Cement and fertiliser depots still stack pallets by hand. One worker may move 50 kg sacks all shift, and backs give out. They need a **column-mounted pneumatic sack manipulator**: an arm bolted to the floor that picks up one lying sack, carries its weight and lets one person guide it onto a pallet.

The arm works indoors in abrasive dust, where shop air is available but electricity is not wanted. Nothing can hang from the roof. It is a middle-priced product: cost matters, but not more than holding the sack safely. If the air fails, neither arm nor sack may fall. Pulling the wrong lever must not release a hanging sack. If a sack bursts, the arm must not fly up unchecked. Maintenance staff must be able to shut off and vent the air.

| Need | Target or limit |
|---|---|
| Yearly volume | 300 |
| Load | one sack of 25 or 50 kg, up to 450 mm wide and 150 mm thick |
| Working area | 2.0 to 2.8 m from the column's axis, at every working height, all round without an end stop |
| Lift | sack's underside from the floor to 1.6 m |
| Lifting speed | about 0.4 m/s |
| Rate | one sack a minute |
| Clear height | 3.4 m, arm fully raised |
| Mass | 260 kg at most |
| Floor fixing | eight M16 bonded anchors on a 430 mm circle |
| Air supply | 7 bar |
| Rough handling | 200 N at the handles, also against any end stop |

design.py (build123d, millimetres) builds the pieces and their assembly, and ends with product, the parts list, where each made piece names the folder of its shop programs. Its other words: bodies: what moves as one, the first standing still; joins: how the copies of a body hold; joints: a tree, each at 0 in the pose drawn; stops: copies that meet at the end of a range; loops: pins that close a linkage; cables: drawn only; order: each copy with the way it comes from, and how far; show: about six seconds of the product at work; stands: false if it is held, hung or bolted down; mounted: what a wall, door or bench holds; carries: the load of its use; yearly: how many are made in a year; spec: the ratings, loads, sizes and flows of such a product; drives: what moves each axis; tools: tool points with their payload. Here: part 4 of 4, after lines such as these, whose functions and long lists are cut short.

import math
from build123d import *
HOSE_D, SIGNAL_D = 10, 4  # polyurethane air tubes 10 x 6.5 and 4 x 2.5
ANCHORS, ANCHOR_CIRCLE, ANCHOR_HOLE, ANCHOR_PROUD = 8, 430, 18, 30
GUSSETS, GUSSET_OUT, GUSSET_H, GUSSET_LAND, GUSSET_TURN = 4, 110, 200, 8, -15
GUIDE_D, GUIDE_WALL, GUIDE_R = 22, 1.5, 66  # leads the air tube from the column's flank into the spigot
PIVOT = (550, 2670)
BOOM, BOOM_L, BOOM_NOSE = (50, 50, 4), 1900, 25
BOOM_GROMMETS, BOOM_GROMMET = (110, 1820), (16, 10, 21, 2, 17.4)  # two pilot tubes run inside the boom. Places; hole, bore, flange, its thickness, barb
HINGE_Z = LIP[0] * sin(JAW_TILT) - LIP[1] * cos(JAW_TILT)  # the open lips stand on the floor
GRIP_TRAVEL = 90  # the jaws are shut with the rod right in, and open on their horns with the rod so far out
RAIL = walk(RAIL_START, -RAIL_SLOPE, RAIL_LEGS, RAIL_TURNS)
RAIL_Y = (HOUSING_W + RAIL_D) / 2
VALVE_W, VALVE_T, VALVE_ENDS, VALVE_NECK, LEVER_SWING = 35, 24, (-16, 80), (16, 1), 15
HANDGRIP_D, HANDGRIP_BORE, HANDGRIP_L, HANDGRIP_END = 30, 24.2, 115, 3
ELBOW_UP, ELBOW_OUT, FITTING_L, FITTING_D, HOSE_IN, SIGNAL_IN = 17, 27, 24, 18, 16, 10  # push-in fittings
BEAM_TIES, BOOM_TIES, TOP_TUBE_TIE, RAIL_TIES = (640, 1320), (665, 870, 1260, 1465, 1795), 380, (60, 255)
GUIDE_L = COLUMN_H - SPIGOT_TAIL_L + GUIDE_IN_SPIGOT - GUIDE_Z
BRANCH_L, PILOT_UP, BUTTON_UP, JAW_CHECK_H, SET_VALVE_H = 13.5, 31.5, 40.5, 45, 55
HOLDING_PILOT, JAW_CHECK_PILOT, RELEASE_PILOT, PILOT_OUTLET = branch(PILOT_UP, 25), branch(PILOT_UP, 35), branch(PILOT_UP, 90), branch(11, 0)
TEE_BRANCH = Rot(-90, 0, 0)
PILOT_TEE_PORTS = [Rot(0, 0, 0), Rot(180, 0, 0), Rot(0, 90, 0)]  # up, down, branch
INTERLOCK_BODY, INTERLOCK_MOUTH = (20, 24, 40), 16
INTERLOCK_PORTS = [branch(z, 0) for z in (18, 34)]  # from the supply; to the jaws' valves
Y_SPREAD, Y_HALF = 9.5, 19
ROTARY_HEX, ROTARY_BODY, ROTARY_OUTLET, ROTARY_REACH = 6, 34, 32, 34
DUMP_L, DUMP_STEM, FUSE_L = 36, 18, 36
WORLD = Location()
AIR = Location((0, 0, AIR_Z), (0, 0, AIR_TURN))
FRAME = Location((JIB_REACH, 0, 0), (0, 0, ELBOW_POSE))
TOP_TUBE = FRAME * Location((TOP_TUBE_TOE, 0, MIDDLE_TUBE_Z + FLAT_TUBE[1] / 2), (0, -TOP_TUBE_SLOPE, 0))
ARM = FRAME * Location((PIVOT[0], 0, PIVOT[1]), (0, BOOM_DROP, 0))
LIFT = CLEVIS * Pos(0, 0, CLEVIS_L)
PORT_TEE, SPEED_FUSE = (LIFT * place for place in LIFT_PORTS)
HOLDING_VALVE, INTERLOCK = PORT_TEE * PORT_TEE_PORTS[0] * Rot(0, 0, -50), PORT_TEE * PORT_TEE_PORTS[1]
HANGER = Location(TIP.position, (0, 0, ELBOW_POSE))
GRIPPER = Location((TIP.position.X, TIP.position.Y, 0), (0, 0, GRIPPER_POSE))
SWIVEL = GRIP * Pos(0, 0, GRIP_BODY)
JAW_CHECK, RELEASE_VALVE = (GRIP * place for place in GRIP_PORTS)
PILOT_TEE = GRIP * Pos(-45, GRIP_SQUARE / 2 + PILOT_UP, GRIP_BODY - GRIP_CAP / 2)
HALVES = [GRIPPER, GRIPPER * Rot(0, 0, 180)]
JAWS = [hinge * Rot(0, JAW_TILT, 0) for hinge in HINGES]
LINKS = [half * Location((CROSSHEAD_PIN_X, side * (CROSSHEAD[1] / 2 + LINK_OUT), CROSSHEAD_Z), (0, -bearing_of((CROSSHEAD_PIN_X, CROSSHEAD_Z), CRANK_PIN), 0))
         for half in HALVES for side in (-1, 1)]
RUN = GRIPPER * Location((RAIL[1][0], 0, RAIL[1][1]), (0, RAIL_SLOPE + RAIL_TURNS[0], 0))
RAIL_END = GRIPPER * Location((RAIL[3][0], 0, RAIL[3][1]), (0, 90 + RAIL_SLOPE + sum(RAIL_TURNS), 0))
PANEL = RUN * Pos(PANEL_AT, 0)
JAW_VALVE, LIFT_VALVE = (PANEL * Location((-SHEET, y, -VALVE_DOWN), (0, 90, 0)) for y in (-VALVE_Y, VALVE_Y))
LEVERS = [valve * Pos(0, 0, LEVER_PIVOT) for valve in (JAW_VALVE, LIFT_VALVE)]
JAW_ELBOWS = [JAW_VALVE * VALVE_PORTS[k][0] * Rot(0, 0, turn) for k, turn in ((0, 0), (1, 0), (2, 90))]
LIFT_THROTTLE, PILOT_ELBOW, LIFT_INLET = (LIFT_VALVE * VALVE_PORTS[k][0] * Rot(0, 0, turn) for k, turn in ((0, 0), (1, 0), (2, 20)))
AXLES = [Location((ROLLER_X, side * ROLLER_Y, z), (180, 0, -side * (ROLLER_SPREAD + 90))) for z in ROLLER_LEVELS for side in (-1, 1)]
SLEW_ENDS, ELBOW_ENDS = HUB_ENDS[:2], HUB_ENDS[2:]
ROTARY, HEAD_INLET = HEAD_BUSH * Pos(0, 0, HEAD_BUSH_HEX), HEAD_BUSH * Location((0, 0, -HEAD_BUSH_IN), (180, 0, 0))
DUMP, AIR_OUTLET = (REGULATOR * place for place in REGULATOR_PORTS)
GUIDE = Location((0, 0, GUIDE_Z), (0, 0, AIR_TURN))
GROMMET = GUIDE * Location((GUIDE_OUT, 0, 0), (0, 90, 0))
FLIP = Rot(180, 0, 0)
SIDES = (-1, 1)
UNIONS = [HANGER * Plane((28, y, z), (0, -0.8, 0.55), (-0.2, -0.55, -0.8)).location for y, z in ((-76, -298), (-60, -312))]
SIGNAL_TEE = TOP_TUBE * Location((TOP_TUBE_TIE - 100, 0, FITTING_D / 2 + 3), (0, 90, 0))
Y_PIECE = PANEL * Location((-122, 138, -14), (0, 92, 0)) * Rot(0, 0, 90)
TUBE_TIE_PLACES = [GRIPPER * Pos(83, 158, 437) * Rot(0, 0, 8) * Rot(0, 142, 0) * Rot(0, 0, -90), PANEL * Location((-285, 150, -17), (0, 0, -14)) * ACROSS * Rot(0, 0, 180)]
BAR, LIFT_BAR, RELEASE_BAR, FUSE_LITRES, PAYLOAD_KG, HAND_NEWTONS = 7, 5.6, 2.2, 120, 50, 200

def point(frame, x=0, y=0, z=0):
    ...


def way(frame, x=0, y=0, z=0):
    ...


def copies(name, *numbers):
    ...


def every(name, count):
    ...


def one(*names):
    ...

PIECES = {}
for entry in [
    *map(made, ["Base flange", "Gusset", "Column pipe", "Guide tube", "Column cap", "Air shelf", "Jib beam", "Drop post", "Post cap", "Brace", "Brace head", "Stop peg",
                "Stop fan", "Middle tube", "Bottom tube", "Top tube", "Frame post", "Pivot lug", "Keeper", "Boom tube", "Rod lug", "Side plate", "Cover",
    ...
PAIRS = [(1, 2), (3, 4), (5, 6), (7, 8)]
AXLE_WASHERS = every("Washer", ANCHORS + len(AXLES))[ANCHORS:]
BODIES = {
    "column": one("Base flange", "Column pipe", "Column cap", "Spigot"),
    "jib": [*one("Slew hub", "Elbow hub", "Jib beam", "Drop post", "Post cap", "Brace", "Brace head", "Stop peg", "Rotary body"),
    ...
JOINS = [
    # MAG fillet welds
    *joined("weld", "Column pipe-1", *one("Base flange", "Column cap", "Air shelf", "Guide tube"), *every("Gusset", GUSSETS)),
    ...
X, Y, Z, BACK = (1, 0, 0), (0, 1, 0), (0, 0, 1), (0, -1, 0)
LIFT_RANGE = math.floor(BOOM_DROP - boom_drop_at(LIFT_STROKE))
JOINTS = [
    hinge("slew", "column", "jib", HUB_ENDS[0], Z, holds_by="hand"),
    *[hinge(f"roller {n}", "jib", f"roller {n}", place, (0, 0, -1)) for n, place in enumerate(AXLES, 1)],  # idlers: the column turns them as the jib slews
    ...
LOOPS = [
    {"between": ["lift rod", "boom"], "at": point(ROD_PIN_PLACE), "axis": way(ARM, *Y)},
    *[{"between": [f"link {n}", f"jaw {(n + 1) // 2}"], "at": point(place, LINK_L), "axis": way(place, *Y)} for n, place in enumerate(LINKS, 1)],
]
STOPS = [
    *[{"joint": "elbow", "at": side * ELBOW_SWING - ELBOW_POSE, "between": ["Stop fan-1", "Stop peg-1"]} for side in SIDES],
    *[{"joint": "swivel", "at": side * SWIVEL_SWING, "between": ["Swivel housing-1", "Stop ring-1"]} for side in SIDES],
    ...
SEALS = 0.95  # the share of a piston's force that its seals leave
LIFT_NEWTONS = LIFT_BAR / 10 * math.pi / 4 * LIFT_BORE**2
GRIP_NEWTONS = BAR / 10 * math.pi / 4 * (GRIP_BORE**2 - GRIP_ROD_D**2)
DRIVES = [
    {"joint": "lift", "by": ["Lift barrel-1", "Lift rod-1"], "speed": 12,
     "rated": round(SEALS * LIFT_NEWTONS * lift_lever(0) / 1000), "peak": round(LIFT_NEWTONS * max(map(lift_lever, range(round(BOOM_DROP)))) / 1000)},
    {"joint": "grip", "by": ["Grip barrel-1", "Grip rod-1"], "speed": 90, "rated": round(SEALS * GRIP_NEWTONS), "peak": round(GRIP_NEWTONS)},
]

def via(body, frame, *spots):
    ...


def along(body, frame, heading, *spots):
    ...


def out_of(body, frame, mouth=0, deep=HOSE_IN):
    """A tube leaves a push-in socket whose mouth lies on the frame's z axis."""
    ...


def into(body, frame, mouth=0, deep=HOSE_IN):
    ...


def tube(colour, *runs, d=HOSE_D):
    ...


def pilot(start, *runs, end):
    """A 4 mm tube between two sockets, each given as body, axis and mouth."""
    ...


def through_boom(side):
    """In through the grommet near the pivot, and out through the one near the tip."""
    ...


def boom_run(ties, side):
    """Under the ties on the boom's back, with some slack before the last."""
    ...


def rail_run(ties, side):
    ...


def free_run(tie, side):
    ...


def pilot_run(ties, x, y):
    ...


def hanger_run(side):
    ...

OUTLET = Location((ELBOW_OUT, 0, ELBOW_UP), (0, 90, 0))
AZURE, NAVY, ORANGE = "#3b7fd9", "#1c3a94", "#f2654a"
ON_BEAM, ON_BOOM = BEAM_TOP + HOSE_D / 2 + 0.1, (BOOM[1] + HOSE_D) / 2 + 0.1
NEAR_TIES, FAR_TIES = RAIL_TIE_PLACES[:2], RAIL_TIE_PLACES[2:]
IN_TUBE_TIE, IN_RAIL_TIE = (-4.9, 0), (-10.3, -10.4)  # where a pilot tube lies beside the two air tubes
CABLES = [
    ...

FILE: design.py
    tube(AZURE,  # up inside the column
         out_of("column", AIR_OUTLET * OUTLET),
         via("column", AIR, (178, 38, 140), (178, 12, 212)),
         along("column", GROMMET, (0, 0, -1), (0, 0, 10), (0, 0, -15)),
         along("column", GUIDE, (-1, 0, 0), (GUIDE_R, 0, 0)),
         along("column", GUIDE, Z, (0, 0, GUIDE_R), (0, 0, GUIDE_L)),
         into("column", HEAD_INLET, FITTING_L)),
    tube(AZURE,  # supply, from the rotary elbow to the signal tee
         out_of("jib", ROTARY * Location((0, 0, ROTARY_OUTLET), (0, 90, 0)), ROTARY_REACH),
         via("jib", WORLD, (165, 0, 2490)),
         along("jib", WORLD, X, (300, 0, ON_BEAM), (BEAM_TIES[0], 0, ON_BEAM)),
         via("jib", WORLD, (900, 0, 2475)),
         along("jib", WORLD, X, (BEAM_TIES[1], 0, ON_BEAM)),
         via("jib", WORLD, (1410, 55, 2456), (1500, 130, 2420), (1610, 105, 2420)),  # slack for the elbow's swing
         via("frame", FRAME, (40, 105, 2480), (115, 55, 2555), (190, 15, 2602)),
         into("frame", SIGNAL_TEE * FLIP, HOSE_IN + 2)),
    tube(AZURE,  # supply, on to the hanger
         out_of("frame", SIGNAL_TEE, HOSE_IN + 2),
         along("frame", TOP_TUBE, X, (TOP_TUBE_TIE, 0, HOSE_D / 2 + 0.1)),
         via("frame", FRAME, (440, -15, 2712), (505, -55, 2715)),
         via("boom", ARM, (-5, -119, 30), (66, -161, 55), (184, -180, 75), (317, -160, 75), (423, -105, 60), (543, -40, 42)),
         boom_run(BOOM_TIES, -1),
         via("boom", ARM, (1850, -24, 40), (1900, -46, 28)),
         hanger_run(-1),
         via("hanger", HANGER, (-30, 0, -100), (0, 28, -144)),
         via("gripper", HANGER, (26, 10, -197), (36, -30, -245)),
         into("gripper", UNIONS[0] * FLIP, HOSE_IN + 2)),
    tube(AZURE,  # lift line, from the cylinder to the hanger
         out_of("lift barrel", HOLDING_VALVE * OUTLET),
         via("lift barrel", FRAME, (685, 130, 2225), (650, 272, 2205), (660, 410, 2178)),
         via("boom", FRAME, (740, 456, 2139), (830, 358, 2117), (900, 222, 2097), (950, 119, 2067)),
         via("boom", ARM, (790, 55, 32)),
         boom_run(BOOM_TIES[1:], 1),
         via("boom", ARM, (1855, -12, 42), (1912, -38, 34)),
         hanger_run(1),
         via("hanger", HANGER, (-28, -4, -114), (-3, 28, -159)),
         via("gripper", HANGER, (26, 16, -210), (38, -18, -258)),
         into("gripper", UNIONS[1] * FLIP, HOSE_IN + 2)),
    tube(ORANGE,  # supply, on to the Y
         out_of("gripper", UNIONS[0], HOSE_IN + 2),
         via("gripper", GRIPPER, (-72, -55, 700), (-70, 15, 660), (-6, 110, 589)),
         free_run(0, 1),
         via("gripper", GRIPPER, (175, 150, 355), (236, 151, 293)),
         rail_run(FAR_TIES, 1),
         free_run(1, 1),
         into("gripper", Y_PIECE * FLIP, Y_HALF)),
    tube(NAVY,  # lift line, on to its valve
         out_of("gripper", UNIONS[1], HOSE_IN + 2),
         via("gripper", GRIPPER, (-60, -45, 685), (-62, 18, 645), (-8, 109, 574)),
         free_run(0, -1),
         via("gripper", GRIPPER, (175, 142, 345), (232, 151, 281)),
         rail_run(FAR_TIES, -1),
         free_run(1, -1),
         via("gripper", PANEL, (-120, 100, -48)),
         into("gripper", LIFT_THROTTLE * OUTLET)),
    tube(ORANGE,  # from the Y to the lift valve
         out_of("gripper", Y_PIECE * Pos(Y_SPREAD, 0), Y_HALF),
         into("gripper", LIFT_INLET * OUTLET)),
    tube(ORANGE,  # from the Y to the jaw valve
         out_of("gripper", Y_PIECE * Pos(-Y_SPREAD, 0), Y_HALF),
         along("gripper", PANEL, BACK, (-37, 65, -10), (-16, -2, -10)),
         into("gripper", JAW_ELBOWS[2] * OUTLET)),
    tube(ORANGE,  # closes the jaws
         out_of("gripper", JAW_CHECK * OUTLET),
         via("gripper", GRIPPER, (-50, -27, 430), (-5, -66, 432), (75, -105, 392), (140, -132, 368), (195, -146, 318), (236, -154, 277)),
         rail_run(NEAR_TIES, 1),
         via("gripper", PANEL, (-175, -155, -60)),
         into("gripper", JAW_ELBOWS[1] * OUTLET)),
    tube(ORANGE,  # opens the jaws
         out_of("gripper", RELEASE_VALVE * OUTLET),
         along("gripper", GRIPPER, (0, 0, -1), (0, 48, 620), (0, 48, 470)),
         via("gripper", GRIPPER, (22, 48, 405), (62, 22, 392), (95, -22, 402), (135, -60, 392), (190, -115, 345), (240, -149, 289)),
         rail_run(NEAR_TIES, -1),
         via("gripper", PANEL, (-175, -152, -42)),
         into("gripper", JAW_ELBOWS[0] * OUTLET)),
    # The pilot tubes
    pilot(("lift barrel", HOLDING_VALVE * HOLDING_PILOT, BRANCH_L),  # lowers the boom
          via("lift barrel", PORT_TEE, (34, -20, 90)),
          via("frame", FRAME, (550, 18, 2465)),
          via("boom", ARM, (BOOM_GROMMETS[0], -2, -58)),
          through_boom(-1),
          via("boom", ARM, (BOOM_GROMMETS[1] - 5, 8, -75)),
          via("hanger", HANGER, (-165, 36, -170), (-138, 30, -340)),
          via("gripper", GRIPPER, (-46, 112, 640), (-8, 135, 570)),
          pilot_run(TUBE_TIE_PLACES[:1], *IN_TUBE_TIE),
          via("gripper", GRIPPER, (168, 149, 340), (228, 157, 276)),
          pilot_run(FAR_TIES, *IN_RAIL_TIE),
          pilot_run(TUBE_TIE_PLACES[1:], *IN_TUBE_TIE),
          via("gripper", PANEL, (-200, 139, -37), (-122, 110, -55)),
          end=("gripper", PILOT_ELBOW * PILOT_OUTLET, BRANCH_L)),
    pilot(("frame", SIGNAL_TEE * TEE_BRANCH, BRANCH_L),  # feeds the interlock valve
          via("frame", FRAME, (315, 45, 2625), (430, 48, 2560), (550, 44, 2490)),
          via("lift barrel", INTERLOCK, (85, -12, 20)),
          end=("lift barrel", INTERLOCK * INTERLOCK_PORTS[0], INTERLOCK_MOUTH)),
    pilot(("lift barrel", INTERLOCK * INTERLOCK_PORTS[1], INTERLOCK_MOUTH),  # frees the jaws
          via("lift barrel", INTERLOCK, (75, 0, 36)),
          via("frame", FRAME, (555, 30, 2470)),
          via("boom", ARM, (BOOM_GROMMETS[0], 4, -58)),
          through_boom(1),
          via("boom", ARM, (BOOM_GROMMETS[1] - 5, 15, -75)),
          via("hanger", HANGER, (-146, 38, -140), (-100, 25, -245)),
          end=("gripper", PILOT_TEE * PILOT_TEE_PORTS[0], BRANCH_L)),
    pilot(("gripper", PILOT_TEE * PILOT_TEE_PORTS[1], BRANCH_L),
          via("gripper", GRIPPER, (-30, 52, 680), (-18, 43, 620), (-20, 44, 480), (-55, 38, 410)),
          end=("gripper", JAW_CHECK * JAW_CHECK_PILOT, BRANCH_L)),
    pilot(("gripper", PILOT_TEE * PILOT_TEE_PORTS[2], BRANCH_L), end=("gripper", RELEASE_VALVE * RELEASE_PILOT, BRANCH_L)),
]


def put(names, frame=None, heading=Z, travel=60, **more):
    names = [names] if isinstance(names, str) else list(names)
    return {"put": names, **({"from": way(frame, *heading), "travel": travel} if frame else {}), **more}


def worked_in(name, frame, *moves):
    """Straight moves in the frame's directions, from the piece's place outward."""
    return put(name, path=[point(Location((0, 0, 0), frame.orientation), *move) for move in moves])


def group(name, *steps):
    return {"group": name, "steps": list(steps)}


def tied(names):
    return put(names, in_place="tied")


DOWNWARD, LEFT = (0, 0, -1), (-1, 0, 0)
LINK_SETS = list(enumerate(zip(LINKS, 2 * SIDES, PAIRS), 1))
ORDER = [
    group("column head", put("Column cap-1"), put("Spigot-1", WORLD)),  # welded from both sides
    group("column", put("Base flange-1"), put("Column pipe-1", WORLD),
          *[put(name, Rot(0, 0, GUSSET_TURN + 360 * k / GUSSETS), X, 200) for k, name in enumerate(every("Gusset", GUSSETS))],
          worked_in("Guide tube-1", GUIDE, (-12, 0, 0), (0, 0, 1000)), put("@column head", WORLD), put("Air shelf-1", AIR, X, 200)),
    put("@column"),
    put(every("Anchor", ANCHORS), WORLD, Z, 200), put(every("Washer", ANCHORS), WORLD), put(every("Anchor nut", ANCHORS), WORLD),
    put("Grommet-1", GROMMET),
    group("air service", put("Filter regulator-1"), put(one("Dump valve", "Dump handle"), DUMP), put("Inlet fitting-1", DUMP), put("Elbow fitting-1", AIR_OUTLET)),
    put("@air service", WORLD, DOWNWARD, 120), put("Regulator nut-1", WORLD),

    group("brace", put("Brace head-1"), put("Brace-1", WORLD, LEFT)),  # the mitre is welded all round and dressed flush on top, before the beam covers it
    group("jib", put("Slew hub-1"), put("Jib beam-1", WORLD, X), put("Elbow hub-1", WORLD, X), put("Drop post-1", WORLD, DOWNWARD), put("Post cap-1", WORLD, DOWNWARD),
          put("@brace", WORLD, DOWNWARD, 100), put("Stop peg-1", WORLD, X), put(every("Roller plate", 2), WORLD, LEFT, 100),
          # The seats are finished after the last weld. All four cups are pressed on the bench, with the hub's other end on the anvil
          put("Slew cup-2", WORLD), put(one("Slew cup", "Slew cone"), WORLD, DOWNWARD), put("Slew seal-1", WORLD, DOWNWARD),
          put(one("Elbow cup", "Elbow cone"), WORLD, DOWNWARD), put("Elbow spacer-1", WORLD, Z, 180), put("Elbow shim-1", WORLD), put(["Elbow cup-2", "Elbow cone-2"], WORLD),
          # The elbow's play is tried on the bench, with its pin, before the seals go in
          *[put(f"{name}-{n}", end, DOWNWARD) for name in ("Elbow seal", "Elbow sleeve") for n, end in enumerate(ELBOW_ENDS, 1)]),
    # The jib is lowered with its hub open, and hangs in its sling until the nut is on; the slew's play is tried before the upper seal goes in
    put("Slew sleeve-1", WORLD, Z, 170), put("@jib", WORLD, Z, 700),
    *[put(names, WORLD, Z, 130) for names in ("Slew spacer-1", "Slew shim-1", "Slew cone-2", "Slew seal-2", "Slew sleeve-2", "Slew nut-1")],
    # The air tube is pushed up the guide and out of the spigot, takes its fitting, and goes back down with the bush
    group("head bush", put("Head bush-1"), put("Inlet fitting-2", HEAD_INLET)), put("@head bush", WORLD), put(one("Rotary stud", "Rotary body"), WORLD),
    *[group(f"roller {n}", put(f"Roller-{n}"), put([f"Roller bearing inner-{a}", f"Roller bearing outer-{a}"], WORLD), put(f"Roller spacer-{n}", WORLD, DOWNWARD),
            put([f"Roller bearing inner-{b}", f"Roller bearing outer-{b}"], WORLD, DOWNWARD), put(f"Roller axle-{n}", WORLD, Z, 80),
            put(AXLE_WASHERS[n - 1], WORLD, DOWNWARD, 30), put(f"Lock nut-{n}", WORLD, DOWNWARD, 30))
      for n, (a, b) in enumerate(PAIRS, 1)],
    *[step for n, place in enumerate(AXLES, 1) for step in (put(f"@roller {n}", place, X, 120), put(f"Axle screw-{n}", WORLD, Z, 30))],

    group("frame", put("Frame post-1"), put(copies("Post cap", 2), WORLD, DOWNWARD), put(copies("Post cap", 3), WORLD), put(one("Middle tube", "Bottom tube"), FRAME, LEFT),
          put("Top tube-1", FRAME, Y, 100), put(one("Upper boss", "Lower boss"), FRAME, LEFT), put("Stop fan-1", WORLD), put("Eye boss-1", FRAME, X),
          put("Pivot lug-1", FRAME, BACK), put("Pivot lug-2", FRAME, Y), put("Keeper-1", FRAME, BACK), put("Pivot bush-1", FRAME, BACK), put("Pivot bush-2", FRAME, Y)),
    put("@frame", WORLD, BACK, 200), put("Elbow shim-2", FRAME, LEFT), put("Elbow pin-1", WORLD, Z, 320), put("Draw screw-1", WORLD, DOWNWARD, 110), put("Elbow nut-1", WORLD),

    group("boom", put("Boom tube-1"), put("Boom boss-1", ARM, LEFT), put("Rod lug-1", ARM, BACK), put("Rod lug-2", ARM, Y), put("Keeper-2", ARM, BACK),
          put("Pivot bush-3", ARM, BACK), put("Pivot bush-4", ARM, Y), put(every("Boom grommet", 2), ARM, DOWNWARD, 20)),
    put("@boom", FRAME, X, 100), put("Boom pin-1", ARM, BACK, 130), put("Boom pin shim-1", ARM, Y), put("Washer-13", ARM, Y), put("Lock nut-5", ARM, Y),

    group("port tee", put("Port tee-1"), put("Interlock valve-1", INTERLOCK)),
    group("lift cylinder", put([*one("Lift rear cap", "Lift barrel", "Lift front cap", "Lift rod"), *every("Lift cap screw", 4)]), put("Clevis-1", LIFT, DOWNWARD),
          put(every("Clevis screw", 4), LIFT, DOWNWARD, 90),
          put("Lift rod nut-1", LIFT, Z, 80), put(one("Rod eye", "Rod eye ball"), LIFT, Z, 80), put("@port tee", PORT_TEE), put("Holding valve-1", HOLDING_VALVE),
          put("Speed fuse-1", SPEED_FUSE), put("Breather-1", SPEED_FUSE)),
    put("@lift cylinder", LIFT, X, 250), put("Clevis pin-1", FRAME, Y, 160), put("Clevis clip-1", FRAME, BACK), put("Clevis clip-2", FRAME, Y),
    put(every("Eye spacer", 2), ARM, DOWNWARD, 80), put("Rod pin-1", ARM, BACK, 130), put("Rod pin shim-1", ARM, Y), put("Rod pin clip-1", ARM, Y),

    *[group(f"link {n}", put(f"Link-{n}"), put(copies("Link bush", *pair), place, (0, -side, 0))) for n, (place, side, pair) in LINK_SETS],
    *[group(f"jaw {n}", put(f"Jaw tube-{n}"), put(copies("Jaw arm", a, b), jaw, DOWNWARD), put(f"Jaw blade-{n}", jaw), put(f"Jaw horn-{n}", jaw),
            put(f"Jaw bush-{a}", jaw, BACK), put(f"Jaw bush-{b}", jaw, Y)) for n, (jaw, (a, b)) in enumerate(zip(JAWS, PAIRS), 1)],
    # Jaws, links and crosshead are screwed together on the bench, and go into the housing as one
    *[group(f"linked jaw {n}", put(f"@jaw {n}"), *[step for k, (place, side, (_, crank)) in LINK_SETS[2 * n - 2:2 * n] for step in (
        put(f"@link {k}", place, (0, side, 0)), put(f"Link screw-{crank}", place, (0, side, 0), 40), worked_in(f"Link nut-{k}", place, (0, -7 * side, 0), (60, 0, 0)))])
      for n in (1, 2)],
    group("linkage", put("Crosshead-1"), *[put(f"@linked jaw {n}", half, X, 100) for n, half in enumerate(HALVES, 1)],
          *[put(f"Link screw-{foot}", place, (0, side, 0), 40) for _, (place, side, (foot, _)) in LINK_SETS]),
    group("hanger", put("Hanger rod-1"), put(one("Thrust housing washer", "Thrust shaft washer"), WORLD, Z, 260), put("Stop ring-1", WORLD, DOWNWARD)),
    group("swivel housing", put("Swivel housing-1"), put("Swivel bush-1", WORLD)),
    group("swivel", put("@hanger"), put("@swivel housing", WORLD, Z, 260), put("Jam nut-1", WORLD), put(one("Rod end", "Rod end ball"), WORLD),
          put(every("Cross pin", 2), SWIVEL, Y)),
    group("grip cylinder", put(one("Grip front cap", "Grip barrel", "Grip rear cap", "Grip rod")),
          put("Grip rod nut-1", WORLD, DOWNWARD), put("Jaw check valve-1", JAW_CHECK), put("Release valve-1", RELEASE_VALVE)),
    group("jaw valve", put(one("Jaw valve", "Jaw lever")), put(copies("Elbow fitting", 3, 4), JAW_VALVE, BACK),
          put(["Valve silencer-3", "Opening throttle-1"], JAW_VALVE, Y), put("Elbow fitting-5", JAW_VALVE, Y)),
    group("lift valve", put(one("Lift valve", "Lift lever")), put(one("Pilot elbow", "Lift throttle"), LIFT_VALVE, BACK),
          put(every("Valve silencer", 2), LIFT_VALVE, Y), put("Elbow fitting-2", LIFT_VALVE, Y)),
    group("handlebar", put("Left rail-1"), put(one("Cross rod", "Valve plate"), GRIPPER, Y), put("Right rail-1", GRIPPER, Y), put(every("Handgrip", 2), RAIL_END, Z, 130),
          put("@jaw valve", JAW_VALVE, DOWNWARD, 100), put("@lift valve", LIFT_VALVE, DOWNWARD, 100), put(every("Valve nut", 2), JAW_VALVE, Z, 30),
          *[put(f"Lever knob-{n}", place, Z, 20) for n, place in enumerate(LEVERS, 1)]),
    group("gripper", put("Side plate-1"), put(copies("Shaft boss", 1, 4), GRIPPER, Y), put(["Deck-1", *every("Cover", 2)], GRIPPER, Y), put("Side plate-2", GRIPPER, Y),
          put(copies("Shaft boss", 2, 3), GRIPPER, DOWNWARD, 100),
          put("@grip cylinder", WORLD, Z, 260), put(every("Deck screw", 4), WORLD, DOWNWARD, 200),
          put("@handlebar", GRIPPER, X, 200), put(copies("Rail screw", 1, 2), GRIPPER, BACK), put(copies("Rail screw", 3, 4), GRIPPER, Y),
          put(copies("Rail nut", 1, 2), GRIPPER, Y, 20), put(copies("Rail nut", 3, 4), GRIPPER, BACK, 20),
          put("@linkage", WORLD, DOWNWARD, 200), put(every("Jaw shaft", 2), GRIPPER, BACK, 350), put(every("Set screw", 4), WORLD, DOWNWARD, 30),
          put("Jam nut-2", WORLD, DOWNWARD),
          put("Centring ring-1", WORLD), put("@swivel", WORLD), put(every("Swivel screw", 4), WORLD, Z, 40)),
    put("@gripper", ARM, X, 100), put(every("Tip spacer", 2), ARM, X), put("Tip shim-1", ARM, BACK), put("Tip pin-1", ARM, BACK, 100), put("Tip clip-1", ARM, Y),
    # The two pilot tubes are pulled through the boom with a draw wire
    put(every("Union", 2), HANGER, BACK), put("Signal tee-1", TOP_TUBE), put("Pilot tee-1", GRIPPER, LEFT), put("Y piece-1", RUN, DOWNWARD),
    tied([*every("Beam tie", 2), "Frame tie-1", *every("Boom tie", len(BOOM_TIES)), "Hanger tie-1", *every("Rail tie", 4), *every("Tube tie", 2)]),
]


def carry(lift, seconds, **others):
    """The hanger stays plumb as the boom moves."""
    return {"move": {"lift": lift, "hanger.turn": -lift, **{name.replace("_", " "): value for name, value in others.items()}}, "seconds": seconds}


product = {
    "name": "Column-mounted pneumatic sack manipulator",
    "yearly": 300,
    "pieces": PIECES,
    "bodies": BODIES,
    "joins": JOINS,
    "joints": JOINTS,
    "loops": LOOPS,
    "stops": STOPS,
    "drives": DRIVES,
    "tools": [{"on": "Crosshead-1", "at": point(GRIPPER, z=HINGE_Z / 3), "payload_kg": PAYLOAD_KG}],  # the sack lies in both jaws, which the crosshead holds shut
    "cables": CABLES,
    "order": ORDER,
    "show": [
        carry(3, 0.3, grip=20, jaw_lever=LEVER_SWING), carry(4.5, 0.3, grip=50), carry(4.5, 0.4, grip=GRIP_TRAVEL),  # the lips close along the floor
        carry(45, 1.6, jaw_lever=0, lift_lever=LEVER_SWING), carry(45, 1.5, lift_lever=0, slew=-45, elbow=60, swivel=40), carry(4.5, 1.6, lift_lever=-LEVER_SWING),
        carry(4.5, 0.4, lift_lever=0, grip=50, jaw_lever=-LEVER_SWING), carry(3, 0.3, grip=20), carry(0, 0.3, grip=0, jaw_lever=0),  # set down, it may let go
    ],
    "carries": [{"on": every("Jaw blade", 2), "newtons": round(9.81 * PAYLOAD_KG)}],
    "stands": False,
    "mounted": ["Base flange-1", *every("Anchor", ANCHORS)],
    "spec": {
        "grams": 231000,
        "mates": [["Base flange-1", f"PCD {ANCHOR_CIRCLE}"]],
        "work": [
            {"drive": "ram", "by": "fluid", "out": "lift", "travel": LIFT_RANGE, "newtons": 1890000, "rated": round(SEALS * LIFT_NEWTONS)},
            {"drive": "grip", "by": "fluid", "out": "jaw 1", "travel": 59, "newtons": 75000, "rated": round(SEALS * GRIP_NEWTONS)},  # the most that a sack asks
        ],
        "loads": [
            {"in": "Lift barrel-1", "bar": BAR}, {"in": "Grip barrel-1", "bar": BAR},
            {"on": "Left rail-1", "newtons": HAND_NEWTONS, "way": [0, 0, -1], "at": point(RAIL_END, 0, -RAIL_Y, -HANDGRIP_L / 2)},
            {"joint": "elbow", "newton_metres": round(HAND_NEWTONS * (PIVOT[0] + BOOM_L + RAIL[-1][0]) / 1000)},  # against its stop, at full reach
            {"joint": "swivel", "newton_metres": round(HAND_NEWTONS * point(GRIPPER.inverse() * RAIL_END, z=-HANDGRIP_L / 2)[0] / 1000)},  # against its stop, from the grips
            {"joint": "jaw 1", "newton_metres": 130},  # stalled with the lips nearly shut
        ],
        "flows": [
            {"of": "air", "bar": BAR, "in": point(DUMP, z=DUMP_L + FITTING_L - 3), "out": point(AIR_OUTLET * OUTLET, z=-3), "bore": 5},
            {"of": "air", "bar": BAR, "in": point(HEAD_INLET, z=FITTING_L - 3), "out": point(ROTARY, ROTARY_REACH - 3, 0, ROTARY_OUTLET), "bore": 5},
        ],
    },
}
